**Kick-off: laser-navigated autonomous pallet truck**

Warehouse operators want a driverless truck for floor-level pallet moves. They run their own fleets and pay for their own repairs. We plan 200 trucks a year, as a mid-priced product.

**Load.** It carries 1000 kg on a Euro pallet (EN 13698-1, 800 x 1200), with the load centre 600 mm from the fork root. It enters from the 800 mm side. The two openings there are 227.5 mm wide and 100 mm high, either side of a 145 mm middle block. It must raise the pallet at least 45 mm off the floor within 5 s.

**Travel.** 0.9 m/s laden, turning within a 2.5 m circle. Floors are dry indoor concrete with ramps up to 2 % and sills up to 4 mm.

**Size.** At most 1.85 m long, 1.55 m high and no wider than the pallet. Mass at most 250 kg, because goods lifts must take truck and load together.

**Site.** Reflectors on walls and racks run from 1.1 to 1.5 m above the floor. The charging docks supply 48 V through two horizontal contacts, one above the other, 26 mm apart and centred 81.5 mm above the floor. The truck docks unattended and runs 6 hours between charges.

**Duty.** 60 pallet moves a day, 250 days a year, for eight years.

**Safety.** People walk in the same aisles. ISO 3691-4 applies.

**Repair.** The operator's fitters must be able to change a worn drive wheel with hand tools. Two people must be able to clear a dead truck from an aisle.

Processes and suppliers are open.

The designer's answer:

**What the pallet leaves me**

The pallet's outer blocks stand 600 mm apart and the opening is 100 high. I make each fork 190 wide and 580 over both, which leaves 10 mm to each outer block and 27.5 to the middle one. The lowered top is at 93, so 7 mm remain under the boards. A 60 mm stroke then raises the pallet by 53.

The first choice is where to drive. A steered wheel in the head, with load rollers near the fork tips, is the familiar layout. With rollers 1000 mm from the fork root, a 430 mm head sweeps at least 1.43 m about them. That is a 2.9 m circle, and 2.5 is allowed. Moving the rollers to 650 mm cures the circle but unloads the driven wheel. It keeps about 150 kg, or 1.2 kN of grip at a friction of 0.8, and stopping 1220 kg at 1.2 m/s² takes 1.5 kN.

So I put the driven wheels under the load, 650 mm behind the head's rear face, and steer by the speed difference between left and right. Two swivel castors carry the head. The truck turns about a point between the forks, and its nose corner sweeps 1.11 m.

One wheel a fork would carry about 530 kg and need 30 N m for that stop. I use two, 80 x 50 mm and 96 apart, on a rocker that swings ±3°. Each carries about 265 kg. A 4 mm sill tilts the rocker by 2.4°.

Each wheel has a 400 W servo lying lengthwise, with a 20:1 planetary and hypoid gearbox. It gives 1.27 × 20 × 0.87 = 22 N m up to 0.63 m/s, and 13 N m at 1.05 m/s. A 2 % ramp with 2 % rolling drag needs 1220 × 9.81 × 0.04 × 0.04 / 4 = 4.8 N m a wheel. Turning on the spot is harder, because the paired wheels scrub sideways: 2.08 kN × 48/225 × 0.04 m = 18 N m. The castors add a little.

Two sealed 6204 bearings carry each axle, so the payload stays off the gearbox. In the 20 mm axle, 2.6 kN midway over 67 mm gives 44 N m. In a turn on the spot, the side force of 2.08 kN at the tread adds up to 42 N m. Together that is about 195 MPa if I count only the 16.5 mm left under the keyseat, which calls for 42CrMo4. Cheeks, wheel and gearbox stack to 145 mm in a tray 166 wide. A 70 mm wheel would make it 165 and leave no way for cables.

The tray is welded from laser-cut S355, with an 8 mm floor and 5 mm walls. Behind the rocker it carries 2.3 kN at 0.32 m, about 740 N m. If the outer wall takes two thirds of that, the section through its pin hole sees roughly 125 MPa.

**Sixty millimetres of lift inside the fork**

Between tray floor and cover there are 72 mm. A vertical screw with 60 of stroke would have 12 left for its nut and bearings. I lift each cover on two scissors instead, one ahead of the bogie and one behind. The arms are 120 mm between pins. From the rear motor's tail to the end of the tray there are 179 mm, and a 200 mm arm would span 196 when lowered.

Flat scissors start hard. Each cover lifts 500 kg and itself, about 5.1 kN, and at the bottom the pull is 114/38 = 3.0 times that. With friction I reckon 17 kN. Two tie bars join the sliding feet to a crosshead, and a 32 x 5 ball screw draws it toward the head, so screw and bars work in tension. The screw needs 17 kN × 5 mm / (2π × 0.9) = 15 N m. The same size of servo with a 25:1 gearbox gives 29. A plain thread at some 30 % efficiency would ask 45.

The ball screw can run back, so the motor brake holds the load: 0.48 N m against 1.3. Two taper roller bearings pass the thrust through a block into a 12 mm bulkhead. Welding pulls that bulkhead out of true, so the block is bedded on 2 mm of poured epoxy once the screw lies straight.

The covers are folded from 5 mm S235. Arms are S355 with reamed eyes, the scissors' shouldered pins are 42CrMo4, and the shoes and rollers are bronze. Rolled plate varies, so thrust washers are picked to suit each lot.

A sprung castor in each tip steadies the forks and gives way by 16 mm. Its two springs start at 2 × 3.5 N/mm × 9 mm = 63 N and end at 175 N, so they take little load from the driven wheels. The tray's underside rises toward the tip to clear the foot of a ramp.

**A low head that sees high and low**

The reflectors call for a scanner at about 1.3 m. One central post is simple, but a 40 mm post 100 mm behind the low safety scanner hides some 23° of its view, straight along the forks. An arch of 30 x 40 tube stands at the head's edges instead, and each leg with its foot hides about 10° to the side. The navigation scanner's window lies at 1297 to 1344 mm. Its cables run inside the legs.

A 48 V, 30 Ah lithium iron phosphate pack lies flat in the head, with computer and safety controller on one side and contactors and power board on the other. The servo drives bolt to the steel cross beam, which takes their heat without a fan. At 200 a year I vacuum form the ABS shells and skirt, since injection tools would not pay. That asks for draft and one even wall. Brackets and plates are laser-cut, and the brackets are folded.

The stop button, the deck scanner and a sensor in each fork tip go to the safety controller. It has the drives ramp down, then drops two contactors in series, the drives' torque enable and the brake supply. Forks first, the truck is held to 0.3 m/s.

In the forks, motor cables follow the outer tray walls. Encoder and tip sensor cables follow the inner ones.

**Building it and opening it again**

The frame is welded, reamed in line for the rocker pins and powder coated. Scissors go in from above, then each screw with its crosshead and bars, then the bogies. Castors, electrics, arch and harnesses follow, and covers and shells close it.

For a worn wheel, the fitter blocks up the fork, takes off the cover's eight screws, unplugs the motors, takes out the rocker pin and its locking screw, and lifts the bogie out. With the outer cheek and the axle's end screw off, the wheel slides out by hand with its axle and bearings. I accept lifting the bogie out, because the tray walls must stay whole. A socket in the skirt takes 24 V from a service pack and lifts the wheel brakes of a dead truck. The pallet stop takes a towing eye when no pallet is aboard.

**Check against the brief**

- Payload, 1000 kg at 600 mm: to be tested. Under a still load the screw's 17 kN stand against 82 static, and the tray's outer wall, even if it took all 740 N m, would see 125 × 3/2 = 188 MPa against the 355 of S355. The axle isn't shown to last: its bending reverses with every turn of the wheel. Fatigue at its keyseat and at the wall's pin hole must be worked out before release, and so must the scissors' arms and pins. Beyond a load centre of about 740 the tray toes land as skids.
- Pallet fit: met, with 10, 27.5 and 7 mm of clearance.
- Lift: met, 53 mm. Nine screw turns take 4.5 s even at 120 rpm.
- Speed: met, 1.05 m/s.
- Turning circle: met, 2.22 m. The laden scrub torque is close to the rating and is to be tested.
- Ramps: at 2 % the tray's floor clears the ramp's crest by about 3 mm unladen, and its foot by a little more. Tread squash and sag under load are to be tested.
- Sills: 4 mm passes under a floor 8 mm up; to be tested laden.
- Size: met, 1645 long, 731 wide and 1373 high.
- Mass: met on an estimate of 220 kg.
- Reflectors and dock: met. The contacts are 26 mm apart about 81.5.
- Running time: 1440 Wh × 0.8 / 180 W = 6.4 h. The mean power is an estimate without the detection still to be added, and 6 h allow 1440 Wh × 0.8 / 6 h = 192 W, only 12 W more, so this is to be tested. Whether the 0.8 also covers the pack's ageing over eight years must be worked out from its maker's figures.
- Duty, 120,000 moves: at full pull throughout, the screw lasts (24/17)³ = 2.8 million turns, about 156,000 moves. Bearings, bushes and treads are to be tested.
- ISO 3691-4: missed, and to be tested once it is met. The view past the forks rests on one sensor in each tip and low speed, and each of the two legs of the stop button's hood hides about 11° behind the deck scanner, and the button's cable a few degrees between them. Someone between or beside the tips goes unseen, and in a turn on the spot the head swings toward the 10° that each arch leg hides. A load hides whoever stands beside it, and its far corners swing outward in such a turn. Before any truck is released to work among people, safety-rated detection must be added that covers the load's full width when it runs forks first, and both sides of truck and load when it turns, with the gap behind each arch leg. Still to be worked out are which sensors fit the fork tips, 90 mm wide at the end, and the head, which ends 35 mm inside the pallet's edge on each side; how far they must see for the truck to stop in time; and whether they manage on the 12 W that the running time leaves. The model does not have this detection.
- Wheel change: met with hand tools and blocks under the fork, as a set with axle and bearings.
- Clearing a dead truck: the wheels are freed, but the lift brakes stay on, so a raised pallet stays up. The push is to be tested.
- Cost: not costed, so a middle price isn't shown; parts and labour have yet to be priced at 200 a year.

The radio aerial sits on the left leg, which shades that side. Reception there is to be tested, and if it drops out, the right leg needs an aerial too, and the computer a second socket for it.

design.py (build123d, millimetres) builds the pieces and their assembly, and ends with product, the parts list, where each made piece names the folder of its shop programs. Its other words: bodies: what moves as one, the first standing still; joins: how the copies of a body hold; joints: a tree, each at 0 in the pose drawn; stops: copies that meet at the end of a range; loops: pins that close a linkage; couples: gears, screws, belts and cables; rolls: how it runs on the floor; springs: their two ends; order: each copy with the way it comes from, and how far; show: about six seconds of the product at work; along: threaded on before the wire is fixed; carries: the load of its use; yearly: how many are made in a year; spec: the ratings, loads, sizes and flows of such a product; drives: what moves each axis; tools: tool points with their payload; harnesses: wires and cables with their ends, holds and runs, cut to length. Part 1 of 4:

FILE: design.py
"""Laser-navigated pallet robot for 1000 kg: a low head with a lidar arch, and two forks that each hold a driven bogie and a scissor lift.
x runs across, y from the head's rear face to the fork tips, z up from the floor."""
import math
from collections import defaultdict
from contextlib import contextmanager
from functools import cache

from build123d import *


PITCH = {3: 0.5, 4: 0.7, 5: 0.8, 6: 1, 8: 1.25, 10: 1.5}
CLEAR = {3: 3.4, 4: 4.5, 5: 5.5, 6: 6.6, 8: 9}
LOOSE_M8 = 10  # ISO 273, coarse series: takes up the scatter of the welded frame
EDGE_BREAK = 0.5  # on the open edges of the fork covers and the cross beam, which are too long to be tumbled
SIDES = {"left": -1, "right": 1}
BOTH = (-1, 1)
X, Y, Z = Vector(1, 0, 0), Vector(0, 1, 0), Vector(0, 0, 1)
LOW = (Align.CENTER, Align.CENTER, Align.MIN)
HIGH = (Align.CENTER, Align.CENTER, Align.MAX)


def sin(a): return math.sin(math.radians(a))
def cos(a): return math.cos(math.radians(a))
def tan(a): return math.tan(math.radians(a))


# Forks
FORK_X, FORK_W, FORK_L, FORK_TOP, FORK_LOW, ROOT_GAP = 195, 190, 1200, 93, 12, 3  # 580 over both, in the 600 between an EN 13698-1 pallet's outer blocks
COVER_T, TAPER_Y, TIP_W, TIP_LOW, TIP_R = 5, 1053, 90, 30, 15
TIP_Y, COVER_UNDER = ROOT_GAP + FORK_L, FORK_TOP - COVER_T
COVER_SCREW_X, COVER_SCREW_Y = 62, {"front": (282, 390), "rear": (860, 968)}

# Head
HEAD_L, NOSE_HALF, CORNER_R, FLANK_R, SPLAY, TAIL_R, TAIL_Y = 430, 236, 115, 1400, 8, 60, 25
BELT_Z, DECK_Z, KINK_Y, KINK_R, SLOPE, DRAFT = 72, 177, -216, 150, 13, 3
SHOULDER_R, SHOULDER_Z, SHOULDER_OUT, BROW_R = 118, 63, 11, 14
SHELL_T, SEAM = 3, 1
SEAM_X, SEAM_Y, SEAM_W, SEAM_DEEP = 240, (-320, -155), 4, 0.6
VENT_Z, VENT_H, VENT_ANGLES, VENT_END_R, VENT_DEEP = 43, 4, (45, 72), 25, 7  # slits in the skirt's corners
RELEASE_Y, RELEASE_Z, RELEASE_D = -90, 52, 10  # brake release socket in the left flank
SKIRT_T, CHINE_Z, CHINE_IN, CHINE_R, SKIRT_FLANGE = 3, 32, 14, 10, 46
SHELL_SCREW_Z, SHELL_SCREW_X, SHELL_SCREW_Y = 81, 177, (-294, -128)
BRACKET_W, BRACKET_T, BRACKET_FOOT, BRACKET_PITCH = 32, 4, 38, 16
HATCH_HALF, HATCH_Y = 105, -348  # opening under the deck panel
PANEL_T, PANEL_HALF, PANEL_NOSE_HALF, PANEL_RUN, PANEL_R, TRIM_W = 3, 203, 172, 170, 70, 9
STATUS_X, STATUS_RUN, STATUS_SIZE, GAUGE_RUN, GAUGE_SIZE = 55, 112, (66, 28), 46, (90, 22)  # runs go down the slope from the kink
PANEL_SCREW, PANEL_PILOT, BOSS_T = (165, -76), 2.2, 4
BUTTON_X, BUTTON_Y, BUTTON_D = 77, -148, 19  # start button on the left, main switch on the right
LENS_T, LENS_LOW, GLUE = 1.7, 120, 0.15  # the glue line takes up the formed shell's scatter
LENS_EDGE = [(238, -416), (293, -381), (322, -310)]  # its upper edge, in plan
LAMP_WINDOW = [(262, -417), (316, -384), (343, -318), (329, -318), (301, -381)]
CHARGE_W, CHARGE_H, CHARGE_T, CHARGE_Y, CHARGE_Z, CHARGE_SCREW_X = 214, 49, 27, -440, 81.5, 96
STRIP_L, STRIP_W, STRIP_SUNK, STRIP_PITCH, STRIP_SCREW_X, STRIP_R = 106, 14, 12, 26, 35, 3.5
CHARGE_POST, CHARGE_FLANGE, STRIP_PLAY = 10, (14, 3.5), 0.1
CHARGE_POST_L = CHARGE_T - STRIP_SUNK + STRIP_PLAY + CHARGE_FLANGE[1]
SCANNER_Y, SCANNER_Z, SCANNER_HOLE, BEZEL_D = -100, 114, 94, 116
LIDAR_W, LIDAR_R, LIDAR_SCREWS, LIDAR_OUTLET = 106, 24, 80, (48, 22, 16)
HOOD_T, HOOD_R, HOOD_TOP, HOOD_REAR, HOOD_FRONT, HOOD_HALF, STOP_Y = 4, 8, 239, -10, -114, (62, 48), -38
PRONG_W, PRONG_RUN, PRONG_DROP = 14, 20, 12
HOOD_FOOT_Y, HOOD_SCREWS = (-54, -23), [(66, -47), (66, -29)]

# Arch
ARCH_W, ARCH_D, ARCH_WALL, ARCH_X, ARCH_Y, ARCH_R = 30, 40, 2, 342, -28, 110
ARCH_FOOT_Z, ARCH_KNEE_Z, ARCH_TOP, ARCH_LEAN = 168, 495, 1237, 8.5
CROWN_Z = ARCH_TOP - ARCH_W / 2
ARCH_SCREW_Y, FOOT_SCREW_Z, LINER_SCREW_Z = 10, (186, 229), 357
CROWN_HOLE, CROWN_HOLE_X, AERIAL_HOLE = 18, 17, 5  # cable holes
LINER, LINER_Z = (25.7, 12), (156, 376)  # two bars fill each leg under its screws, and the cables run between them
GUSSET_T, FOOT_T, GUSSET_X, GUSSET_Z = 6, 10, 270, (98, 259)
GUSSET_BOLTS = [(283, 112), (283, 148)]
POST, POST_Y, POST_Z, POST_BOLT_Z = (20, 35), -33, (24, 152), (86, 112, 138)  # takes a push on the crown into the frame
PLATFORM_W, PLATFORM_Y, PLATFORM_T, LIDAR_Y = 140, -158, 2, -96
GUARD_D, GUARD_X, GUARD_SPAN, GUARD_H, GUARD_R = 8, 62, 108, 130, 20
POD_Z, POD_H, POD_T, POD_R = 277, 34, 8, 12
AERIAL = (6, 11, 28)

# Frame
BASE_T, FLOOR, BASE_IN, BEAM_T, RIB_T, BRIDGE_T, BRIDGE_R = 8, 16, 15, 8, 8, 6, 8
FOOT_X = ARCH_X - ARCH_W / 2 - FOOT_T
RIB_X = FOOT_X - POST[0] - RIB_T / 2
TRAY_HALF, WALL_T, WALL_TOP, WALL_L, WALL_HUMP = 83, 5, 82, 1055, 3
TOE_Y, TOE_END_T = 884, 3  # from here the tray's underside rises, and clears the foot of a 3 % ramp
PALLET_STOP, PALLET_STOP_Z, TOW_THREAD = (100, 64, 10), 136, 10
DAM_Y, DAM = (412, 890), (146, 58, 10)
TIE_SLOT_Y, TIE_SLOT_Z = (20, 80, 215, 295, 385, 480, 585, 715, 795, 875, 955, 1025), 66
BULKHEAD_Y, BULKHEAD_T, BEDDING_T = 96, 12, 2
TRACK_X, TRACK = 65, (16, 80, 3)
CASTOR_H, CASTOR_T, CASTOR_PLATE, CASTOR_SCREWS, CASTOR_RACE, CASTOR_D, CASTOR_W, CASTOR_TRAIL = 70, 4, (74, 74), (58, 58), 56, 50, 16, 15
HEAD_CASTOR, BRIDGE_L = (235, -312), 76
TIP_SENSOR_Y, TIP_SENSOR_Z, SENSOR_SCREWS, LIFT_SWITCHES, PALLET_SENSOR = 1172, 44, 17, {"up": (43, 122), "down": (52, 201)}, (62.5, 60)
SWITCH_H, TIP_SENSOR_H, SENSOR_SINK, SENSOR_RECESS = 8, 7, 3, 2
SENSOR_D, SENSOR_PITCH, SENSOR_NUT = 8, 1, 13  # the pallet sensors face the 145 wide middle block of an EN 13698-1 pallet

# Sprung tip castor: it gives way to sills, dips and ramps with 63 to 175 N, so that the driven wheels keep their load
TIP_CASTOR_Y, TIP_TRAVEL = 1098, 16
TIP_H, TIP_T, TIP_PLATE, TIP_SCREWS, TIP_RACE, TIP_WHEEL_D, TIP_WHEEL_W, TIP_TRAIL = 55, 3, (60, 50), (48, 38), 38, 40, 11, 12
CARRIER_T, CARRIER_LEG_X, CARRIER_HALF = 3, 40, 65
GUIDE_X, GUIDE_D, GUIDE_L, GUIDE_THREAD, GUIDE_SEAT = 55, 8, 50, 11, 11
GUIDE_SLEEVE = (14, GUIDE_D + 0.1, 32)
SPRING_WIRE, SPRING_D, SPRING_COILS, SPRING_FREE, SPRING_FITTED = 1.8, 19, 6, 56, GUIDE_L - CARRIER_T
TIP_UNDER = TIP_H + CARRIER_T + TIP_TRAVEL
TIP_TOP, CARRIER_LOW = TIP_UNDER + BRIDGE_T, TIP_UNDER - GUIDE_L

# Bogie; x is measured outward from the fork's middle
BOGIE_Y, WHEELBASE, WHEEL_D, WHEEL_W, HUB_D = 650, 96, 80, 50, 66
AXLE_Z, AXLE_D, AXLE_END_D, AXLE_L, AXLE_STEP, COLLAR_T = WHEEL_D / 2, 20, 15, 132.5, 83, 2
AXLE_KEYS, AXLE_THREAD, COLLAR_D = [(AXLE_D, 41, 6, 32), (AXLE_END_D, 103, 5, 25)], 12, 26  # keys: shaft, place, width, length
AXLE_SEAT = AXLE_D + 0.01  # k6
HUB_BORE, HUB_GROOVE, HUB_GROOVES = AXLE_D + 0.03, (HUB_D - 4, 4), (12, 34)
BEARING_D, BEARING_W, END_FLOAT = 47, 14, 0.4  # 6204 C3
BEARING_SEAT = BEARING_D + 0.02  # H7: the standing outer rings slide, so a wheel comes out by hand with its axle and bearings
CHEEK_T, CHEEK_HALF, CHEEK_LOW, CHEEK_END, CHEEK_TOP, OUTER_CHEEK_X, INNER_CHEEK_X = 16, 112, 11, 60, 80, 57, 4
WHEEL_BAY, HORN_PLAY = 180, 0.4  # the outer cheek's ends ride in two slots of the base plate, which take the side thrust off the thin walls
ROCKER_Z, ROCKER_D, ROCK, KEEPER_SUNK = 62, 20, 3, 1.5
TIE_BAR, TIE_Y, TIE_SCREW_PITCH = (20, 35), 101, 16
TIE_Z = FLOOR + (TIE_Y + TIE_BAR[0] / 2) * sin(ROCK) + TIE_BAR[1] / 2  # the cheek ties land on the base plate, and end the swing
TIE_SCREWS = [(s * TIE_Y, TIE_Z + k * TIE_SCREW_PITCH / 2) for s in BOTH for k in BOTH]
MOTOR_W, MOTOR_L, HYPOID, BEVEL_L, BEVEL_SCREWS, BEVEL_PILOT, HOLLOW_L = 60, 112, 5, 66, (48, 38), 40, 50
ENCODER_D, ENCODER_L, OUTLET_D, OUTLET_H = 44, 30, 14, 8
WHEEL_OUTLETS, LIFT_OUTLETS = {"motor": 44, "encoder": 97}, {"motor": 34, "encoder": 16}  # from the servo's flange

# Lift
STROKE, ARM_L, ARM_W, ARM_T, PIN_D, BUSH_D = 60, 120, 30, 10, 16, 18
PIN_BODY, SLIDE_D, SLIDE_BUSH_D = 20, 20, 22
PRESS, PIN_PLAY = 0.03, 0.04
DOWEL_SEAT = PIN_D - PRESS
WASHER_T, ARM_PLAY = 1.2, 0.2  # the thrust washers are picked to suit the rolled plate of arms and rails, and leave this end play
FOIL_T = 0.5
OVERRUN = 1  # the slots run on past both ends of the working travel
PIVOT_Y, FOOT_Z, TOP_Z = {"front": 250, "rear": 916}, 33, 71
RAIL_X, RAIL_T, ROLLER_D = 56, 12, 22
ARM_PITCH = ARM_T + WASHER_T + ARM_PLAY
INNER_ARM_X, OUTER_ARM_X = RAIL_X - 2 * ARM_PITCH, RAIL_X - ARM_PITCH
SPAN = math.sqrt(ARM_L**2 - (TOP_Z - FOOT_Z) ** 2)
TRAVEL = SPAN - math.sqrt(ARM_L**2 - (TOP_Z - FOOT_Z + STROKE) ** 2)
BAR_X, BAR_T, BAR_H, EYE_D, SHOE_W, SHOE_L, SHOE_H = 74.5, 6, 22, 28, 18.5, 34, 29
SCREW_Z, SCREW_D, LEAD, JOURNAL_D, SHAFT_D = 50, 32, 5, 25, 14
NUT_D, NUT_BORE, NUT_PCD, NUT_ANGLES = 50, 51, 65, (0, 45, 135, 180, 225, 315)  # DIN 69051 flanged nut
CROSSHEAD_Y, CROSSHEAD_T, WING_Z, PAD_SCREWS, PAD_SINK = 182, 40, 26, 22, 11
BLOCK_L, BLOCK_BOLTS, TAPER_D, TAPER_T, SHOULDER_D, CUP_SUNK = 45, (92, 26), 52, 16.25, 45, 3  # two 30205, face to face
SCREW_L, SCREW_END, SEAL_T, LIFT_SHAFT_L = 135, 75, 7, 35
SCREW_KEY, GEAR_KEY = (SHAFT_D, 59.5, 5, 25), (SHAFT_D, -20, 5, 25)
SHIM_T = 0.5  # picked at assembly to leave the pair no play
SPIGOT = CUP_SUNK - SHIM_T
BELL_L, BELL_FLANGE, GEAR_PILOT, GEAR_PCD, PLANETARY_L, SLEEVE_D, SLEEVE_L = 78, 10, 50, 70, 70, 28, 63  # 60 mm servo flange
CLIP_GROOVE, CLIP_SLOT, CLIP_EDGE = 15.2, 1.3, 1.7  # DIN 471; the groove is 1.3 for 1.1
CLIP_ROOM = 0.5  # beside arms and rails, whose plate may be 5 % over

# Electrics
BATTERY, BATTERY_Y, BATTERY_FEET = (326, 230, 92), -267, (260, 170)
BATTERY_POLES = {"plus": (148, -364), "minus": (148, -190), "charge": (105, -364)}
BATTERY_SOCKET = (-100, -364)
PLATE_Z, PLATE_T, PLATE_X, PLATE_Y = 86, 5, 170, -145
PLATE_TOP, PLATE_POSTS = PLATE_Z + PLATE_T, [(303, -250), (276, -166), (185, -250), (195, -372)]
CLAMP_T, CLAMP_L, CLAMP_Y, CLAMP_SCREWS = 2, 130, -280, (360, 100)
PAD, PAD_X, PAD_T, PAD_GAP = (24, 80), 146, 5, 3.4  # foam, squeezed by a third
CLAMP_Z = FLOOR + BATTERY[2] + PAD_GAP
DRIVE_AT, DRIVE_SCREWS, DRIVE_DEEP = {"left": (-180, 130), "right": (180, 130), "lift": (0, 68)}, (100, 60), 30
DRIVE_PORTS = {"motor a": (-10, -20), "motor b": (10, -20), "encoder a": (-31, -20), "encoder b": (31, -20), "control": (-22, 20), "power": (22, 20)}
DRIVE_SOCKETS = {"motor": (13.1, 13.4, 11), "encoder": (10.3, 7.3, 6), "control": (13.3, 7.3, 6), "power": (15.9, 8.6, 8)}
SHELF_T, SHELF_HALF, SHELF_BOLT, SHELF_TIE_X, SHELF_TIE_Y = 3, 80, (66, 140), 72, (-140, -88)
PLATE_TIE, CLAMP_TIES = (228, -382), [(154, -332), (154, -228)]
CONVERTER_Y, CONVERTER_SCREWS = -118, (100, 40)
COMPUTER_AT, COMPUTER, COMPUTER_SCREWS = (-268, -212), (126, 100, 42), (100, 112)
SAFETY_AT, SAFETY, SAFETY_SCREWS = (-245, -312), (80, 46, 40), (50, 58)
CONTACTOR_X, CONTACTOR_Y, CONTACTOR_H, CONTACTOR_POLES, CONTACTOR_SCREWS = (212, 262, 312), -262, 42, 18, 48
FUSE_AT, FUSE_H, FUSE_POLES, FUSE_SCREWS, LINK_T = (232, -330), 18, 30, 60, 2
PRECHARGE_AT, PRECHARGE, PRECHARGE_TAGS, PRECHARGE_SCREWS = (219, -305), (27, 14, 15), 46, [(-9.15, -9.9), (9.15, 9.9)]  # the holes of the usual 25 W aluminium housing
BOARD_T, BOARD_POST = 1.6, 10
DECK_BOARD, DECK_BOARD_HOLES = (240, 126), [(x, y) for x in (-114, 0, 114) for y in (-57, 57)]
POWER_BOARD_AT, POWER_BOARD, POWER_BOARD_HOLES = (264, -187), (144, 76), [(x, y) for x in (-67, 0, 67) for y in (-33, 33)]
WIRE_PADS, WIRE_PAD_PITCH, WIRE_PAD_HOLE = {"bus": (-7, 4), "feeds": (-24, 4)}, 14, 4.4
DRIVE_FUSES, FUSE_PEG = [(11, 5), (27, 5), (43, 5)], 2.4
LAMP_BOARD_AT, LAMP_TURN, LAMP_BOARD, LAMP_BOARD_HOLES = (301, -366), 52, (76, 26), [(-32, 5), (32, 5)]

FLANK_CENTRE = (NOSE_HALF - (FLANK_R - CORNER_R) * cos(SPLAY), CORNER_R - HEAD_L + (FLANK_R - CORNER_R) * sin(SPLAY))
SLOPE_PLANE = Plane((0, KINK_Y, DECK_Z), x_dir=X, z_dir=(0, -sin(SLOPE), cos(SLOPE)))
KINK_RUN = KINK_R * tan(SLOPE / 2)


# ---------------------------------------------------------------- features that many pieces share

def aim(point, way, across=None):
    """The place at point whose z axis runs along way."""
    return Plane(point, x_dir=across or (Y if abs(way.X) > 0.99 else (X - way * way.X)), z_dir=way).location


def grid(size, centre=(0, 0)):
    return [(centre[0] + i * size[0] / 2, centre[1] + j * size[1] / 2) for i in BOTH for j in BOTH]


def ring_of(pcd, angles):
    return [(pcd / 2 * cos(a), pcd / 2 * sin(a)) for a in angles]


def mirrored(half):
    """A symmetric outline from the points of its right half."""
    return [*half, *[(-x, y) for x, y in reversed(half) if x]]


def level(points, z):
    return [(x, y, z) for x, y in points]


def near(sketch, points):
    return [sketch.vertices().sort_by_distance((*p, 0))[0] for p in points]


def holes(points, way, d, depth, lead=0):
    with Locations(*[aim(p, way) for p in points]):
        Cylinder(d / 2, depth, align=LOW, mode=Mode.SUBTRACT)
        if lead:
            Cone(d / 2 + lead, d / 2, lead, align=LOW, mode=Mode.SUBTRACT)


def tapped(points, way, d, depth):
    """Blind threads, drilled three pitches deeper."""
    holes(points, way, d, depth)
    holes(points, way, round(d - PITCH[d], 1), depth + 3 * PITCH[d])


def countersunk(points, way, d, depth):
    """For ISO 10642 heads."""
    holes(points, way, CLEAR[d], depth, lead=(2.24 * d - CLEAR[d]) / 2)


def bent(line, t, r):
    """Section of a sheet of thickness t, folded along its middle line with inside radius r."""
    line = [Vector(p) for p in line]
    normals = [Z.cross(b - a).normalized() for a, b in zip(line, line[1:])]
    mitres = [(a + b) / (1 + a.dot(b)) * t / 2 for a, b in zip([normals[0], *normals], [*normals, normals[-1]])]
    left, right = ([tuple(p + m * s)[:2] for p, m in zip(line, mitres)] for s in (1, -1))
    with BuildSketch() as section:
        Polygon(*right, *reversed(left), align=None)
        for k, (a, b) in enumerate(zip(normals, normals[1:]), 1):
            inside, outside = (left[k], right[k]) if a.cross(b).Z > 0 else (right[k], left[k])
            fillet(near(section, [inside]), r)
            fillet(near(section, [outside]), r + t)
    return section.sketch


def tube(outside, bore, length, edge=0):
    with BuildPart() as part:
        Cylinder(outside / 2, length, align=LOW)
        Hole(bore / 2)
        if edge:
            chamfer(part.edges().filter_by(GeomType.CIRCLE), edge)
    return part.part


def keyseat(d, z, width, length):
    """DIN 6885 seat on the +x side of a shaft along z."""
    with BuildSketch(Plane.YZ.offset((d - width - 1) / 2)) as seat:
        with Locations((0, z)):
            SlotOverall(length, width, rotation=90)
    extrude(seat.sketch, width, mode=Mode.SUBTRACT)


def keyway_top(d, width):
    return d / 2 + width / 2 - 0.2


def keyway(d, width, length):
    """DIN 6885 way through a hub along z."""
    Box(keyway_top(d, width), width, length, align=(Align.MIN, Align.CENTER, Align.MIN), mode=Mode.SUBTRACT)


# ---------------------------------------------------------------- skin of the head

def plan(inset):
    """The head's outline seen from above. It closes behind the rear face, where the formed skins are trimmed."""
    r, flank, cy, rear = CORNER_R - inset, FLANK_R - inset, CORNER_R - HEAD_L, TAIL_Y - inset
    blend = (NOSE_HALF + r * cos(SPLAY), cy - r * sin(SPLAY))
    end = (FLANK_CENTRE[0] + math.sqrt(flank**2 - (rear - FLANK_CENTRE[1]) ** 2), rear)
    with BuildSketch() as outline:
        with BuildLine():
            RadiusArc((NOSE_HALF, cy - r), blend, -r)
            RadiusArc(blend, end, -flank)
            mirror(about=Plane.YZ)
            Line((-NOSE_HALF, cy - r), (NOSE_HALF, cy - r))
            Line(end, (-end[0], rear))
        make_face()
    return outline.sketch


def waterline(inset, z):
    """The outline at height z, with its rear corners tucked in."""
    with BuildSketch(Plane.XY.offset(z)) as outline:
        add(plan(inset))
        fillet(outline.vertices().group_by(Axis.Y)[-1], TAIL_R - inset)
    return outline.sketch


@cache
def head_body(inset, low=BELT_Z):
    """The solid under the white shell's outer face, less inset all round."""
    with BuildPart() as shoulders:
        extrude(plan(inset - SHOULDER_OUT), SHOULDER_Z + SHOULDER_R - inset, dir=Z)
        fillet(shoulders.edges().group_by(Axis.Z)[-1].sort_by(Axis.Y)[:-1], SHOULDER_R - inset)
    top, kink, run = DECK_Z - inset, KINK_Y + inset * tan(SLOPE / 2), 250
    with BuildPart() as body:
        with BuildSketch(Plane.YZ) as side:
            Polygon((TAIL_Y + 5, low), (TAIL_Y + 5, top), (kink, top), (kink - run, top - run * tan(SLOPE)), (kink - run, low), align=None)
            fillet(near(side, [(kink, top)]), KINK_R - inset)
        extrude(amount=HEAD_L, both=True)
        add(shoulders.part, mode=Mode.INTERSECT)
        deck = [f for f in body.faces() if f.normal_at().Z > 0.9 and abs(f.center().X) < 1]
        fillet([e for f in deck for e in f.edges() if abs(e.center().X) > 1 or e.center().Y < 30 - HEAD_L], BROW_R - inset)
        loft([waterline(inset + (z - BELT_Z) * tan(DRAFT), z) for z in (low - 1, DECK_Z + 10)], ruled=True, mode=Mode.INTERSECT)
    return body.part


@cache
def skirt_body(inset, high=BELT_Z):
    rows = [(FLOOR + inset, CHINE_IN + inset / 2), (CHINE_Z + inset / 3, (BELT_Z - CHINE_Z) * tan(DRAFT) + inset), (high, (BELT_Z - high) * tan(DRAFT) + inset)]
    with BuildPart() as body:
        loft([waterline(i, z) for z, i in rows], ruled=True)
        fillet([e for e in body.edges() if e.bounding_box().size.Z < 0.1 and e.center().Z < high - 1], CHINE_R - inset)
    return body.part


def outline_places(side, x, flank):
    """Places on the outline at floor level, y pointing inward: one on the nose, the others on the flank."""
    places = [Pos(side * x, -HEAD_L)]
    for y in flank:
        angle = math.degrees(math.asin((y - FLANK_CENTRE[1]) / FLANK_R))
        places.append(Pos(side * (FLANK_CENTRE[0] + FLANK_R * cos(angle)), y) * Rot(0, 0, side * (90 + angle)))
    return places


def bracket_places(side): return outline_places(side, SHELL_SCREW_X, SHELL_SCREW_Y)


def seamed(body, inset, lean):
    """The upright seams of shell and skirt are formed as creases"""
    with BuildSketch() as vee:
        Polygon(*mirrored([(SEAM_W, -SEAM_DEEP), (0, SEAM_DEEP)]), align=None)
    with BuildPart() as skin:
        add(body)
        for side in BOTH:
            for place in outline_places(side, SEAM_X, SEAM_Y):
                extrude(place * Pos(0, inset, BELT_Z) * Rot(-lean, 0, 0) * vee.sketch, BELT_Z, both=True, mode=Mode.SUBTRACT)
    return skin.part


SHELL_SCREW = aim((0, (SHELL_SCREW_Z - BELT_Z) * tan(DRAFT), SHELL_SCREW_Z), Vector(0, -cos(DRAFT), sin(DRAFT)))
RELEASE_AT = outline_places(-1, 0, [RELEASE_Y])[1] * aim((0, (BELT_Z - RELEASE_Z) * tan(DRAFT), RELEASE_Z), Vector(0, -cos(DRAFT), -sin(DRAFT)))
CHARGE_BRACKETS = [Pos(s * CHARGE_SCREW_X, -HEAD_L) for s in BOTH]


def foot_screws(place):
    return [tuple((place * Pos(s * BRACKET_PITCH / 2, BRACKET_FOOT)).position)[:2] for s in BOTH]


SKIRT_SCREWS = [p for place in bracket_places(-1) + bracket_places(1) + CHARGE_BRACKETS for p in foot_screws(place)]


def shell_openings():
    """What is routed out of the right shell from above: the hatch, the notch for the arch's foot and cables, and the lamp window."""
    with BuildSketch() as openings:
        RectangleRounded(2 * HATCH_HALF, -2 * HATCH_Y, 12)
        with BuildSketch() as notch:
            Polygon((GUSSET_X - 8, 25), (GUSSET_X - 8, -16), (FOOT_X - 7, -16), (FOOT_X - 7, -52), (ARCH_X + 4, -52), (ARCH_X + 4, -16), (ARCH_X + 40, -16), (ARCH_X + 40, 25), align=None)
            fillet(notch.vertices(), 11)
        with BuildSketch() as window:
            with BuildLine():
                ThreePointArc(*LAMP_WINDOW[:3])
                Line(*LAMP_WINDOW[2:4])
                ThreePointArc(*LAMP_WINDOW[3:], (LAMP_WINDOW[0][0] - 3, LAMP_WINDOW[0][1] + 8))
                Line((LAMP_WINDOW[0][0] - 3, LAMP_WINDOW[0][1] + 8), LAMP_WINDOW[0])
            make_face()
            fillet(window.vertices(), 3.5)
    return openings.sketch


def charge_notch():
    with Locations((0, -HEAD_L, CHARGE_Z)):
        Box(CHARGE_W + 2, 20, CHARGE_H + 2, mode=Mode.SUBTRACT)


@cache
def make_right_shell():
    with BuildPart() as shell:
        add(seamed(head_body(0), 0, DRAFT))
        add(seamed(head_body(SHELL_T, BELT_Z - 1), SHELL_T, DRAFT), mode=Mode.SUBTRACT)
        split(bisect_by=Plane.XZ)
        split(bisect_by=Plane.YZ.offset(SEAM / 2))
        extrude(shell_openings(), DECK_Z + 1, dir=Z, mode=Mode.SUBTRACT)
        charge_notch()
        with Locations(*[place * SHELL_SCREW for place in bracket_places(1)]):
            Cylinder(CLEAR[4] / 2, 4 * SHELL_T, mode=Mode.SUBTRACT)
        with Locations(SLOPE_PLANE.location * Pos(*PANEL_SCREW)):
            Cylinder(PANEL_PILOT / 2, 4 * SHELL_T, mode=Mode.SUBTRACT)
    return shell.part


def make_left_shell():
    with BuildPart() as shell:
        mirror(make_right_shell(), Plane.YZ)
    return shell.part


def make_screw_boss(): return tube(14, PANEL_PILOT, BOSS_T)  # doubles the shell under a panel screw


def vent_line(side):
    """The middle of the disc that cuts a corner's slit."""
    r = CORNER_R + VENT_END_R - VENT_DEEP
    return [(side * (NOSE_HALF + r * sin(a)), CORNER_R - HEAD_L - r * cos(a)) for a in (VENT_ANGLES[0], sum(VENT_ANGLES) / 2, VENT_ANGLES[1])]


def make_skirt():
    with BuildPart() as skirt:
        add(seamed(skirt_body(0, BELT_Z - SEAM / 2), 0, -DRAFT))
        add(seamed(skirt_body(SKIRT_T, BELT_Z + 1), SKIRT_T, -DRAFT), mode=Mode.SUBTRACT)
        split(bisect_by=Plane.XZ)
        extrude(skirt_opening(), BELT_Z, dir=Z, mode=Mode.SUBTRACT)
        charge_notch()
        with BuildSketch(Plane.XY.offset(VENT_Z)):
            for side in BOTH:
                SlotArc(Edge.make_three_point_arc(*vent_line(side)), 2 * VENT_END_R)
        extrude(amount=VENT_H, dir=Z, mode=Mode.SUBTRACT)
        holes(level(SKIRT_SCREWS, FLOOR), Z, 6, SKIRT_T)
        with Locations(RELEASE_AT):
            Cylinder(RELEASE_D / 2 + 0.1, 4 * SKIRT_T, mode=Mode.SUBTRACT)
    return skirt.part


def skirt_opening():
    with BuildSketch() as opening:
        RectangleRounded(2 * (NOSE_HALF + CORNER_R - SKIRT_FLANGE + 6), 2 * (HEAD_L - SKIRT_FLANGE), CORNER_R - SKIRT_FLANGE)
    return opening.sketch


LENS_PLACE = Pos(*LENS_EDGE[1], LENS_LOW) * Rot(0, 0, 45)


@cache
def make_right_lens():
    tip, _, heel = LENS_EDGE
    with BuildPart() as patch:
        with BuildSketch(Plane.XY.offset(LENS_LOW)) as outline:
            with BuildLine():
                ThreePointArc(*LENS_EDGE)
                Polyline(heel, (heel[0] + 60, heel[1] - 8), (heel[0] + 60, tip[1] - 40), (tip[0] + 6, tip[1] - 40), tip)
            make_face()
            fillet(near(outline, [tip, heel]), 4)
        extrude(amount=DECK_Z - LENS_LOW, dir=Z)
        add(head_body(-LENS_T), mode=Mode.INTERSECT)
        add(head_body(-GLUE), mode=Mode.SUBTRACT)
    with BuildPart() as lens:
        add(patch.part.transform_shape(Matrix(LENS_PLACE.inverse().wrapped.Transformation())))
    return lens.part


def make_left_lens():
    with BuildPart() as lens:
        mirror(make_right_lens(), Plane.YZ)
    return lens.part


def panel_nose(grow):
    """The sloping part of the deck panel, in its own plane."""
    corners = [(PANEL_NOSE_HALF + 0.8 * grow, -PANEL_RUN - grow), (PANEL_HALF + grow, -KINK_RUN)]
    with BuildSketch() as nose:
        Polygon(*mirrored(corners), align=None)
        fillet(nose.vertices().group_by(Axis.Y)[0], PANEL_R + grow)
    return nose.sketch


def make_deck_panel():
    with BuildPart() as panel:
        with BuildSketch(SLOPE_PLANE):
            add(panel_nose(0))
            with Locations(*[(s * STATUS_X, -STATUS_RUN) for s in BOTH]):
                RectangleRounded(*STATUS_SIZE, 4, mode=Mode.SUBTRACT)
            with Locations((0, -GAUGE_RUN)):
                SlotOverall(*GAUGE_SIZE, mode=Mode.SUBTRACT)
            with Locations(*mirrored([PANEL_SCREW])):
                Circle(CLEAR[3] / 2, mode=Mode.SUBTRACT)
        extrude(amount=PANEL_T)
        with BuildSketch(Plane.XZ.offset(-KINK_Y - KINK_RUN)):
            with Locations((0, DECK_Z + PANEL_T / 2)):
                Rectangle(2 * PANEL_HALF, PANEL_T)
        revolve(axis=Axis((0, KINK_Y + KINK_RUN, DECK_Z - KINK_R), X), revolution_arc=SLOPE)
        with BuildSketch(Plane.XY.offset(DECK_Z)):
            Rectangle(2 * PANEL_HALF, -KINK_Y - KINK_RUN, align=(Align.CENTER, Align.MAX))
        extrude(amount=PANEL_T)
        for points, d in (([(0, SCANNER_Y)], SCANNER_HOLE), (mirrored([(BUTTON_X, BUTTON_Y)]), BUTTON_D + 0.3), ([(0, STOP_Y)], 15), (mirrored(HOOD_SCREWS), 10)):
            holes(level(points, DECK_Z), Z, d, PANEL_T)
    return panel.part


def make_deck_trim():
    with BuildPart() as trim:
        with BuildSketch():
            add(panel_nose(TRIM_W))
            add(panel_nose(0.1), mode=Mode.SUBTRACT)
        extrude(amount=PANEL_T)
    return trim.part


def make_status_window():
    with BuildPart() as window:
        with BuildSketch():
            RectangleRounded(STATUS_SIZE[0] - 0.2, STATUS_SIZE[1] - 0.2, 3.9)
        extrude(amount=PANEL_T)
    return window.part


def make_gauge_window():
    with BuildPart() as window:
        with BuildSketch():
            SlotOverall(GAUGE_SIZE[0] - 0.2, GAUGE_SIZE[1] - 0.2)
        extrude(amount=PANEL_T)
    return window.part


def make_scanner_bezel():
    with BuildPart() as bezel:
        add(tube(BEZEL_D, SCANNER_HOLE, PANEL_T))
        split(bisect_by=Plane.XZ.offset(SCANNER_Y - HOOD_FOOT_Y[0] + 6))
    return bezel.part


def make_scanner_hood():
    """Its foot bears on four steel standoffs that pass through the deck panel."""
    deck, (wide, narrow), (toe, heel) = DECK_Z + PANEL_T, HOOD_HALF, HOOD_FOOT_Y
    foot, roof, back, tip = deck + HOOD_T / 2, HOOD_TOP - HOOD_T / 2, HOOD_REAR - HOOD_T / 2, HOOD_FRONT - PRONG_RUN
    with BuildPart() as hood:
        extrude(Plane.YZ * bent([(toe, foot), (back, foot), (back, roof), (HOOD_FRONT, roof), (tip, roof - PRONG_DROP)], HOOD_T, HOOD_R), wide, both=True)
        with BuildSketch():
            Polygon(*mirrored([(wide, tip - HOOD_T), (wide, HOOD_FRONT + HOOD_R), (narrow, toe), (narrow, 0)]), align=None)
            with Locations((0, tip)):  # leaves the two prongs
                RectangleRounded(2 * (wide - PRONG_W), 2 * (PRONG_RUN + HOOD_R), HOOD_T, mode=Mode.SUBTRACT)
        extrude(amount=HOOD_TOP, mode=Mode.INTERSECT)
        with BuildSketch(Plane.XY.offset(deck)):  # ears of the foot
            with Locations((0, (toe + heel) / 2)):
                RectangleRounded(2 * HOOD_SCREWS[0][0] + 22, heel - toe, 5)
        extrude(amount=HOOD_T)
        with BuildSketch(Plane.XZ):  # the scanner looks back between the two legs
            with Locations((0, (foot + roof) / 2)):
                RectangleRounded(60, 26, 5)
        extrude(amount=HOOD_T - HOOD_REAR, mode=Mode.SUBTRACT)
        holes([(0, STOP_Y, HOOD_TOP)], -Z, 22.3, HOOD_T)  # IEC 60947-5-1 panel hole
        holes([(0, STOP_Y, deck)], Z, 15, HOOD_T)
        holes(level(mirrored(HOOD_SCREWS), deck), Z, CLEAR[5], HOOD_T)
    return hood.part


def make_charge_block():
    """Its face lies at z = 0."""
    with BuildPart() as block:
        with BuildSketch():
            RectangleRounded(CHARGE_W, CHARGE_H, 3)
        extrude(amount=-CHARGE_T)
        with BuildSketch():
            with GridLocations(0, STRIP_PITCH, 1, 2):
                RectangleRounded(STRIP_L + 0.3, STRIP_W + 0.3, STRIP_R)
        extrude(amount=-STRIP_SUNK, mode=Mode.SUBTRACT)
        fixings = level(grid((2 * CHARGE_SCREW_X, STRIP_PITCH)), 0)
        holes(level(grid((2 * STRIP_SCREW_X, STRIP_PITCH)), 0), -Z, CHARGE_POST + 0.2, CHARGE_T)
        holes(fixings, -Z, CLEAR[4], CHARGE_T)
        holes(fixings, -Z, 8, 6)
    return block.part


def make_contact_strip():
    with BuildPart() as strip:
        with BuildSketch():
            RectangleRounded(STRIP_L, STRIP_W, STRIP_R)
        extrude(amount=STRIP_SUNK + 2)
        tapped([(s * STRIP_SCREW_X, 0, 0) for s in BOTH], Z, 5, 8)
    return strip.part


def make_charge_post():
    """Reaches through the block, so that one screw clamps lug, post and strip metal to metal"""
    with BuildPart() as post:
        Cylinder(CHARGE_FLANGE[0] / 2, CHARGE_FLANGE[1], align=LOW)
        Cylinder(CHARGE_POST / 2, CHARGE_POST_L, align=LOW)
        Hole(CLEAR[5] / 2)
    return post.part


def bracket_foot():
    holes([(s * BRACKET_PITCH / 2, BRACKET_FOOT, FLOOR + SKIRT_T) for s in BOTH], Z, CLEAR[5], BRACKET_T)


def make_shell_bracket():
    foot = FLOOR + SKIRT_T + BRACKET_T / 2
    tab = [(SHELL_T + BRACKET_T / 2 + 0.1 + (z - BELT_Z) * tan(DRAFT), z) for z in (BELT_Z - 2, SHELL_SCREW_Z + 10)]
    with BuildPart() as bracket:
        extrude(Plane.YZ * bent([(SKIRT_FLANGE, foot), (20, foot), *tab], BRACKET_T, BRACKET_T), BRACKET_W / 2, both=True)
        bracket_foot()
        with Locations(SHELL_SCREW):
            Cylinder(2, 20, mode=Mode.SUBTRACT)
    return bracket.part


def make_charge_bracket():
    foot, face = FLOOR + SKIRT_T + BRACKET_T / 2, HEAD_L + CHARGE_Y + CHARGE_T
    with BuildPart() as bracket:
        extrude(Plane.YZ * bent([(SKIRT_FLANGE, foot), (face + BRACKET_T / 2, foot), (face + BRACKET_T / 2, CHARGE_Z + CHARGE_H / 2)], BRACKET_T, BRACKET_T), BRACKET_W / 2, both=True)
        bracket_foot()
        holes([(0, face, CHARGE_Z + s * STRIP_PITCH / 2) for s in BOTH], Y, 4, BRACKET_T)
    return bracket.part


# ---------------------------------------------------------------- arch

def arch_line():
    shoulder = ARCH_X - (CROWN_Z - ARCH_KNEE_Z) * tan(ARCH_LEAN)
    return mirrored([(ARCH_X, ARCH_FOOT_Z), (ARCH_X, ARCH_KNEE_Z), (shoulder, CROWN_Z)])


def make_arch():
    with BuildPart() as arch:
        with BuildLine(Plane.XZ) as path:
            FilletPolyline(*arch_line(), radius=ARCH_R)
        with BuildSketch(Plane.XY.offset(ARCH_FOOT_Z)):
            with Locations((ARCH_X, 0)):
                RectangleRounded(ARCH_W, ARCH_D, ARCH_WALL + 1)
                RectangleRounded(ARCH_W - 2 * ARCH_WALL, ARCH_D - 2 * ARCH_WALL, 1, mode=Mode.SUBTRACT)
        sweep(path=path.line)
        for s in BOTH:
            holes([(s * (ARCH_X + ARCH_W / 2), k * ARCH_SCREW_Y, z) for k in BOTH for z in FOOT_SCREW_Z], X * -s, CLEAR[6], ARCH_W)
            holes([(s * (ARCH_X + ARCH_W / 2), k * ARCH_SCREW_Y, LINER_SCREW_Z) for k in BOTH], X * -s, CLEAR[4], ARCH_W)
        holes([(s * CROWN_HOLE_X, -ARCH_D / 2, CROWN_Z) for s in BOTH], Y, CROWN_HOLE, ARCH_WALL)
        holes([(ARCH_W / 2 - ARCH_X, 0, POD_Z)], -X, AERIAL_HOLE, ARCH_WALL)
        holes([(ARCH_W / 2 - ARCH_X, s * ARCH_SCREW_Y, POD_Z) for s in BOTH], -X, CLEAR[3], ARCH_WALL)
    return arch.part


def make_leg_liner():
    w, (low, high) = LINER[0], LINER_Z
    with BuildPart() as liner:
        Box(*LINER, high - low, align=LOW)
        holes([(w / 2, 0, z - low) for z in FOOT_SCREW_Z], -X, CLEAR[6], w)
        for s in BOTH:
            tapped([(s * w / 2, 0, LINER_SCREW_Z - low)], X * -s, 4, 8)
        tapped([(w / 2, 0, POD_Z - low)], -X, 3, 6)
    return liner.part


def make_foot_gusset():
    edge, (low, high) = FOOT_X, GUSSET_Z
    with BuildPart() as gusset:
        with BuildSketch() as outline:
            Polygon((GUSSET_X, low), (edge, low), (edge, high), (edge - 14, high), (GUSSET_X, DECK_Z), align=None)
            fillet(near(outline, [(edge - 14, high), (GUSSET_X, DECK_Z), (GUSSET_X, low)]), 8)
            with Locations(*GUSSET_BOLTS):
                Circle(LOOSE_M8 / 2, mode=Mode.SUBTRACT)
        extrude(amount=GUSSET_T / 2, both=True)
    return gusset.part


def make_foot_plate():
    low = POST_BOLT_Z[0] - 12  # it goes on down through the shell to its post
    with BuildPart() as plate:
        with Locations((0, 0, low)):
            Box(FOOT_T, ARCH_D, GUSSET_Z[1] - low, align=LOW)
        holes([(FOOT_T / 2, k * ARCH_SCREW_Y, z) for k in BOTH for z in FOOT_SCREW_Z], -X, 6, FOOT_T)
        holes([(FOOT_T / 2, POST_Y - ARCH_Y, z) for z in POST_BOLT_Z], -X, CLEAR[8], FOOT_T)
    return plate.part


def lidar_seat(z, t, turn=0):
    """Screw holes and the window for the lidar's cable outlet, about the origin."""
    with BuildSketch(Plane.XY.offset(z)) as seat:
        RectangleRounded(LIDAR_OUTLET[0] + 4, LIDAR_OUTLET[1] + 4, 3, rotation=turn)
        with GridLocations(LIDAR_SCREWS, LIDAR_SCREWS, 2, 2):
            Circle(CLEAR[5] / 2)
    extrude(seat.sketch, -t, mode=Mode.SUBTRACT)


def make_lidar_platform():
    """A tray, open below, whose top laps over the crown. The origin lies under the lidar, on the crown's top."""
    t, front, back = PLATFORM_T, PLATFORM_Y - LIDAR_Y, ARCH_Y - ARCH_D / 2 - LIDAR_Y
    side, flat = (PLATFORM_W - t) / 2, PLATFORM_W / 2 - 2 * t
    with BuildPart() as platform:
        extrude(Plane.XZ.offset(-back) * bent([(-side, -ARCH_W), (-side, t / 2), (side, t / 2), (side, -ARCH_W)], t, t), back - front - 2 * t, dir=-Y)
        extrude(Plane.YZ * bent([(front + t / 2, -ARCH_W), (front + t / 2, t / 2), (back + 16, t / 2)], t, t), flat, both=True)
        lidar_seat(t, t)
    return platform.part


def hoop_line():
    return mirrored([(GUARD_SPAN / 2, 0), (GUARD_SPAN / 2, GUARD_H)])


def make_guard_hoop():
    with BuildPart() as hoop:
        with BuildLine(Plane.XZ) as path:
            FilletPolyline(*hoop_line(), radius=GUARD_R)
        with BuildSketch():
            with Locations((GUARD_SPAN / 2, 0)):
                Circle(GUARD_D / 2)
        sweep(path=path.line)
    return hoop.part


def make_guard_bar():
    with BuildPart() as bar:
        Cylinder(GUARD_D / 2, 2 * GUARD_X - GUARD_D)
    return bar.part


def make_aerial_pod():
    """Covers the aerial on the left leg's inner face (x = 0), and laps round the leg's front edge."""
    with BuildPart() as pod:
        with Locations((-16, -1.5, 0)):
            Box(16 + POD_T, ARCH_D + 3, POD_H, align=(Align.MIN, Align.CENTER, Align.CENTER))
        fillet(pod.edges().filter_by(Axis.X).group_by(Axis.Y)[-1], POD_R)
        fillet(pod.edges().group_by(Axis.X)[-1], 2.5)
        with Locations((0, 1, 0)):
            Box(16, ARCH_D + 2.6, POD_H, align=(Align.MAX, Align.CENTER, Align.CENTER), mode=Mode.SUBTRACT)
        Box(*[size + 0.4 for size in AERIAL], align=(Align.MIN, Align.CENTER, Align.CENTER), mode=Mode.SUBTRACT)
        screws = [(POD_T, s * ARCH_SCREW_Y, 0) for s in BOTH]
        holes(screws, -X, CLEAR[3], POD_T)
        holes(screws, -X, 6.4, 2)
    return pod.part


# ---------------------------------------------------------------- fork covers

NOSE_ANGLE = math.degrees(math.atan((FORK_W - TIP_W) / 2 / (TIP_Y - TAPER_Y)))


def nose_half(y, inset):
    """Half the width of the tapered nose at y, inset from its outer face."""
    return FORK_W / 2 - (y - TAPER_Y) * tan(NOSE_ANGLE) - inset / cos(NOSE_ANGLE)


def fork_channel():
    """The cover as cut, folded and countersunk."""
    side, top, flat = (FORK_W - COVER_T) / 2, FORK_TOP - COVER_T / 2, FORK_W / 2 - 2 * COVER_T
    gap = COVER_T + 0.1
    start = TAPER_Y + (nose_half(TAPER_Y, gap) - flat) / tan(NOSE_ANGLE)
    with BuildPart() as cover:
        extrude(Plane.XZ.offset(-ROOT_GAP) * bent([(-side, FORK_LOW), (-side, top), (side, top), (side, FORK_LOW)], COVER_T, COVER_T), TAPER_Y - ROOT_GAP, dir=Y)
        with BuildSketch(Plane.XY.offset(COVER_UNDER)) as tongue:
            Polygon(*mirrored([(flat, TAPER_Y), (flat, start), (nose_half(TIP_Y - gap, gap), TIP_Y - gap)]), align=None)
            fillet(tongue.vertices().group_by(Axis.Y)[-1], TIP_R)
        extrude(amount=COVER_T)
        countersunk([(s * COVER_SCREW_X, y, FORK_TOP) for s in BOTH for pair in COVER_SCREW_Y.values() for y in pair], -Z, 6, COVER_T)
    return cover.part


def make_fork_cover():
    """The root and the lower edges are broken; the edges at the tip stay square for the nose's weld."""
    with BuildPart() as cover:
        add(fork_channel())
        chamfer(cover.edges().group_by(Axis.Y)[0] + cover.edges().filter_by(Axis.Y).group_by(Axis.Z)[0], EDGE_BREAK)
    return cover.part


def make_fork_nose():
    start, end = TAPER_Y + COVER_T / 2 * sin(NOSE_ANGLE), TIP_Y - COVER_T / 2
    line = [(nose_half(y, COVER_T / 2), y) for y in (start, end)]
    rise = math.dist(*line) - 25
    with BuildPart() as nose:
        extrude(Plane.XY.offset(TIP_LOW) * bent(mirrored(line), COVER_T, TIP_R), FORK_TOP - TIP_LOW, dir=Z)
        for s in BOTH:  # the lower edge falls toward the channel
            along = Vector(-s * sin(NOSE_ANGLE), cos(NOSE_ANGLE), 0)
            with BuildSketch(Plane((s * line[0][0], start, 0), x_dir=along, z_dir=along.cross(Z))):
                Polygon((0, FORK_LOW), (rise, TIP_LOW), (0, TIP_LOW), align=None)
            extrude(amount=COVER_T / 2, both=True)
        with BuildSketch(Plane.XZ.offset(-TIP_Y)):  # open below, so that the tip sensor looks out at any height of the lift
            with Locations((0, TIP_LOW)):
                SlotCenterToCenter(2 * (TIP_SENSOR_Z - TIP_LOW), 14, rotation=90)
        extrude(amount=COVER_T, mode=Mode.SUBTRACT)
    return nose.part

def rail(end):
    """Upper rail of a scissor, about its fixed pin: x runs along the fork, y up."""
    top, screws = COVER_UNDER - TOP_Z, [y - PIVOT_Y[end] for y in COVER_SCREW_Y[end]]
    with BuildPart() as part:
        with BuildSketch() as outline:
            with Locations((SPAN / 2, 0)):
                Rectangle(SPAN + 2 * top, 2 * top)
            fillet(outline.vertices().group_by(Axis.Y)[0], 8)
            with Locations((sum(screws) / 2, top - 6)):  # tail for the screw that lies toward the bogie
                Rectangle(screws[1] - screws[0] + 15, 12)
            with Locations((SPAN - TRAVEL / 2, -0.1)):
                SlotCenterToCenter(TRAVEL + 3 * OVERRUN, ROLLER_D + 0.3, mode=Mode.SUBTRACT)
        extrude(amount=RAIL_T / 2, both=True)
        holes([(0, 0, RAIL_T / 2)], -Z, BUSH_D, RAIL_T, lead=0.5)
        tapped([(x, top, 0) for x in screws], -Y, 6, 13)
    return part.part


def make_front_rail(): return rail("front")
def make_rear_rail(): return rail("rear")


# ---------------------------------------------------------------- welded frame

def make_base_plate():
    with BuildPart() as base:
        with BuildSketch() as outline:
            add(waterline(BASE_IN, 0))
            split(bisect_by=Plane.XZ)
            with Locations(*[(s * FORK_X, TOE_Y / 2) for s in BOTH]):
                Rectangle(2 * (TRAY_HALF + WALL_T), TOE_Y)
            for s in BOTH:  # openings for the wheels, the two cheeks, the motors and the head castor
                with Locations((s * FORK_X, BOGIE_Y)):
                    Rectangle(2 * OUTER_CHEEK_X, WHEEL_BAY, mode=Mode.SUBTRACT)
                for out, play in ((OUTER_CHEEK_X + CHEEK_T / 2, HORN_PLAY), (INNER_CHEEK_X - CHEEK_T / 2, 2)):
                    with Locations((s * (FORK_X + out), BOGIE_Y)):
                        RectangleRounded(CHEEK_T + 2 * play, 2 * CHEEK_HALF + 22, 8, mode=Mode.SUBTRACT)
                with Locations((s * (FORK_X + INNER_CHEEK_X - CHEEK_T - MOTOR_W / 2 + 3), BOGIE_Y)):
                    RectangleRounded(MOTOR_W + 12, WHEELBASE + 2 * (BEVEL_L + MOTOR_L) + 6, 10, mode=Mode.SUBTRACT)
            with Locations(*mirrored([HEAD_CASTOR])):
                RectangleRounded(98, 98, 20, mode=Mode.SUBTRACT)
            with Locations(*grid(BATTERY_FEET, (0, BATTERY_Y))):
                Circle(8.25, mode=Mode.SUBTRACT)
        extrude(amount=-BASE_T, dir=Z)
        holes(level(SKIRT_SCREWS + mirrored(PLATE_POSTS), 0), -Z, 5, BASE_T)
        holes(level(grid(CONVERTER_SCREWS, (0, CONVERTER_Y)), 0), -Z, 4, BASE_T)
        holes(level(mirrored([(FORK_X - x, y + k * SENSOR_SCREWS / 2) for x, y in LIFT_SWITCHES.values() for k in BOTH]), 0), -Z, 3, BASE_T)
    return base.part


def make_tray_toe():
    """The end of a tray's floor: level on top, and milled to a wedge below."""
    with BuildPart() as toe:
        with BuildSketch(Plane.YZ):
            Polygon((0, 0), (0, -BASE_T), (WALL_L - TOE_Y, -TOE_END_T), (WALL_L - TOE_Y, 0), align=None)
        extrude(amount=TRAY_HALF + WALL_T, both=True)
    return toe.part


def make_pallet_stop():
    """Meets the pallet's middle, lowered or lifted; its thread takes a DIN 580 eye bolt for towing."""
    with BuildPart() as stop:
        with BuildSketch():
            RectangleRounded(*PALLET_STOP[:2], 8)
        extrude(amount=PALLET_STOP[2])
        holes([(0, 0, 0)], Z, TOW_THREAD, PALLET_STOP[2])
    return stop.part


def beam_plate():
    """The cross beam as cut."""
    edge = [(300, FLOOR), (300, 22), (326, 22), (338, 36), (338, 110), (318, 150), (266, DECK_Z - SHELL_T - 1)]
    with BuildPart() as beam:
        with BuildSketch() as outline:
            Polygon(*mirrored(edge), align=None)
            fillet(near(outline, mirrored(edge[4:])), 70)
            with Locations(*[(s * FORK_X, FLOOR) for s in BOTH]):
                RectangleRounded(2 * TRAY_HALF, 2 * (COVER_UNDER - 1 - FLOOR), 3, mode=Mode.SUBTRACT)
            with Locations((0, PALLET_STOP_Z)):  # clears the eye bolt
                Circle(TOW_THREAD / 2 + 2, mode=Mode.SUBTRACT)
        extrude(amount=BEAM_T)
    return beam.part


BEAM_THREADS = [(mirrored(GUSSET_BOLTS), 8, PITCH[8]), (mirrored([SHELF_BOLT]), 6, PITCH[6]), (mirrored([PALLET_SENSOR]), SENSOR_D, SENSOR_PITCH),
                ([p for at in DRIVE_AT.values() for p in grid(DRIVE_SCREWS, at)], 4, PITCH[4])]


def make_cross_beam():
    """Closes the rear of the head, and carries the drives, the scanner and the arch. Its outline is broken on both faces, for hands and cables."""
    with BuildPart() as beam:
        add(beam_plate())
        chamfer([edge for face in beam.faces().filter_by(Axis.Z) for edge in face.outer_wire().edges()], EDGE_BREAK)
        for points, d, _ in BEAM_THREADS:
            holes(level(points, 0), Z, d, BEAM_T, lead=EDGE_BREAK)
    return beam.part


def make_fork_wall():
    with BuildPart() as wall:
        with BuildSketch():
            with Locations((0, FLOOR)):
                Rectangle(WALL_L, WALL_TOP - FLOOR, align=Align.MIN)
            with Locations((BOGIE_Y, WALL_TOP)):  # makes up for the rocker's holes
                Polygon(*mirrored([(58, 0), (40, WALL_HUMP)]), align=None)
            for y in PIVOT_Y.values():
                with Locations((y, FOOT_Z)):  # the foot pin and its circlips go in here
                    Circle(12, mode=Mode.SUBTRACT)
                with Locations((y + SPAN - TRAVEL / 2, FOOT_Z)):  # keeps the slide axle down, and ends its travel
                    SlotOverall(TRAVEL + SLIDE_D + 2 * OVERRUN, SLIDE_D + 1, mode=Mode.SUBTRACT)
            with Locations(*[(y, TIE_SLOT_Z) for y in TIE_SLOT_Y]):
                SlotOverall(8, 5, mode=Mode.SUBTRACT)
            with Locations((BOGIE_Y, ROCKER_Z)):
                Circle(ROCKER_D / 2, mode=Mode.SUBTRACT)
        extrude(amount=WALL_T / 2, both=True)
    return wall.part


def make_head_rib():
    front = HEAD_CASTOR[1] + BRIDGE_L / 2
    with BuildPart() as rib:
        with BuildSketch():
            Polygon((front, FLOOR), (-BEAM_T, FLOOR), (-BEAM_T, WALL_TOP), (front, CASTOR_H - BRIDGE_R), align=None)
        extrude(amount=RIB_T / 2, both=True)
    return rib.part


def make_arch_post():
    with BuildPart() as post:
        with Locations((0, 0, POST_Z[0])):
            Box(*POST, POST_Z[1] - POST_Z[0], align=LOW)
        holes([(POST[0] / 2, 0, z) for z in POST_BOLT_Z], -X, 8, POST[0])
    return post.part


def make_castor_bridge():
    leg, top = RIB_X - HEAD_CASTOR[0], CASTOR_H + BRIDGE_T / 2
    with BuildPart() as bridge:
        extrude(Plane.XZ * bent([(-leg, FLOOR), (-leg, top), (leg, top), (leg, FLOOR)], BRIDGE_T, BRIDGE_R), BRIDGE_L / 2, both=True)
        holes(level(grid(CASTOR_SCREWS), CASTOR_H), Z, 6, BRIDGE_T)
    return bridge.part


def make_tip_bracket():
    """Closes the tray, and carries the tip castor's guides and, on its far leg, the tip sensor. The castor stands at the origin."""
    leg, top, tab = WALL_L - BRIDGE_T / 2 - TIP_CASTOR_Y, TIP_TOP - BRIDGE_T / 2, TIP_SENSOR_Y - BRIDGE_T / 2 - TIP_CASTOR_Y
    bend, narrow = BRIDGE_R + BRIDGE_T, 42
    with BuildPart() as bracket:
        extrude(Plane.YZ * bent([(leg, FLOOR), (leg, top), (tab, top), (tab, TIP_LOW)], BRIDGE_T, BRIDGE_R), TRAY_HALF, both=True)
        with BuildSketch():
            Polygon(*mirrored([(TRAY_HALF, leg - BRIDGE_T), (TRAY_HALF, leg + bend), (narrow, tab - bend), (narrow, tab + BRIDGE_T)]), align=None)
        extrude(amount=TIP_TOP, mode=Mode.INTERSECT)
        holes([(s * GUIDE_X, 0, TIP_TOP) for s in BOTH], -Z, 6, BRIDGE_T)
        holes([(0, tab + BRIDGE_T / 2, TIP_SENSOR_Z + k * SENSOR_SCREWS / 2) for k in BOTH], -Y, 3, BRIDGE_T)
    return bracket.part


def make_castor_carrier():
    """A hat over the tip castor; the springs stand on its brims."""
    brim, crown, half = CARRIER_LOW + CARRIER_T / 2, TIP_H + CARRIER_T / 2, TIP_PLATE[1] / 2
    with BuildPart() as carrier:
        extrude(Plane.XZ * bent(mirrored([(CARRIER_HALF, brim), (CARRIER_LEG_X, brim), (CARRIER_LEG_X, crown)]), CARRIER_T, CARRIER_T), half, both=True)
        chamfer([e for e in carrier.edges().filter_by(Axis.Z) if abs(e.center().X) > CARRIER_HALF - 1], 12)
        holes([(s * GUIDE_X, 0, CARRIER_LOW) for s in BOTH], Z, GUIDE_SEAT, CARRIER_T)
        holes(level(grid(TIP_SCREWS), TIP_H), Z, 5, CARRIER_T)
    return carrier.part


def make_guide_sleeve():
    outside, bore, length = GUIDE_SLEEVE
    with BuildPart() as sleeve:
        Cylinder(outside / 2, length - CARRIER_T, align=LOW)
        Cylinder((GUIDE_SEAT + PRESS) / 2, length, align=LOW)
        chamfer(sleeve.edges().sort_by(Axis.Z)[-1], 0.3)
        Hole(bore / 2)
    return sleeve.part


def make_castor_spring(): return tube(SPRING_D, SPRING_D - 2 * SPRING_WIRE, SPRING_FITTED)


def make_dirt_dam():
    """Self-adhesive foam across the tray: it keeps what the wheels throw up off the lift."""
    with BuildPart() as dam:
        with BuildSketch():
            Rectangle(*DAM[:2])
        extrude(amount=DAM[2] / 2, both=True)
    return dam.part


def make_bulkhead():
    """Takes the screw's pull; the lowered cover meets its top edge, where the lift's zero is taught."""
    with BuildPart() as bulkhead:
        with BuildSketch():
            Polygon(*mirrored([(TRAY_HALF, FLOOR), (TRAY_HALF, 64), (68, 64), (68, COVER_UNDER)]), align=None)
            with Locations((0, COVER_UNDER)):
                SlotCenterToCenter(2 * (COVER_UNDER - SCREW_Z), SCREW_D + 4, rotation=90, mode=Mode.SUBTRACT)
            with Locations((-48, FLOOR), (48, FLOOR)):  # ways for the switches' leads
                RectangleRounded(20, 23, 3, mode=Mode.SUBTRACT)
        extrude(amount=BULKHEAD_T)
        holes(level(grid(BLOCK_BOLTS, (0, SCREW_Z)), 0), Z, 8, BULKHEAD_T)
    return bulkhead.part


def make_pivot_block():
    with BuildPart() as block:
        with Locations((0, FLOOR - FOOT_Z, 0)):
            Box(30, 32, 2 * INNER_ARM_X - 1, align=(Align.CENTER, Align.MIN, Align.CENTER))
        holes([(0, 0, INNER_ARM_X - 0.5)], -Z, PIN_D, 2 * INNER_ARM_X, lead=0.5)
    return block.part


def make_slide_track():
    with BuildPart() as track:
        with BuildSketch():
            RectangleRounded(*TRACK[:2], 2)
        extrude(amount=TRACK[2])
    return track.part


def make_slot_cover():
    """Self-adhesive foil over a scissor's two wall openings, so that the falling cover can't catch a finger in them."""
    with BuildPart() as foil:
        with BuildSketch():
            RectangleRounded(round(SPAN) + 44, 32, 4)
        extrude(amount=FOIL_T)
    return foil.part


# ---------------------------------------------------------------- lift

def arm(bores):
    with BuildPart() as part:
        with BuildSketch():
            SlotCenterToCenter(ARM_L, ARM_W)
        extrude(amount=ARM_T / 2, both=True)
        for k, d in zip((-1, 0, 1), bores):
            holes([(k * ARM_L / 2, 0, ARM_T / 2)], -Z, d, ARM_T, lead=0.5)
    return part.part


def make_inner_arm(): return arm((BUSH_D, PIN_D, PIN_D))  # bushed at its foot, pressed onto the centre and roller pins
def make_outer_arm(): return arm((PIN_D, BUSH_D, SLIDE_BUSH_D))  # pressed onto the top pin, bushed at its centre and foot


def pin(d, half, clipped=False):
    """half: from the middle to an end, or to a circlip's groove."""
    with BuildPart() as part:
        Cylinder((d - PIN_PLAY) / 2, 2 * (half + (CLIP_SLOT + CLIP_EDGE) * clipped))
        chamfer(part.edges().filter_by(GeomType.CIRCLE), 0.5)
        if clipped:
            with Locations((0, 0, half), (0, 0, -half - CLIP_SLOT)):
                add(tube(d + 2, CLIP_GROOVE, CLIP_SLOT), mode=Mode.SUBTRACT)
    return part.part


def shouldered_pin(shoulder, half, clipped=False):
    """Two arms slip over its journals, and are pressed home against its body."""
    with BuildPart() as part:
        add(pin(PIN_D, half, clipped))
        Cylinder((PIN_D + PRESS) / 2, 2 * (shoulder + PIN_SEAT_L))
        Cylinder(PIN_BODY / 2, 2 * shoulder)
    return part.part


PIN_SEAT_L = ARM_T - 0.5
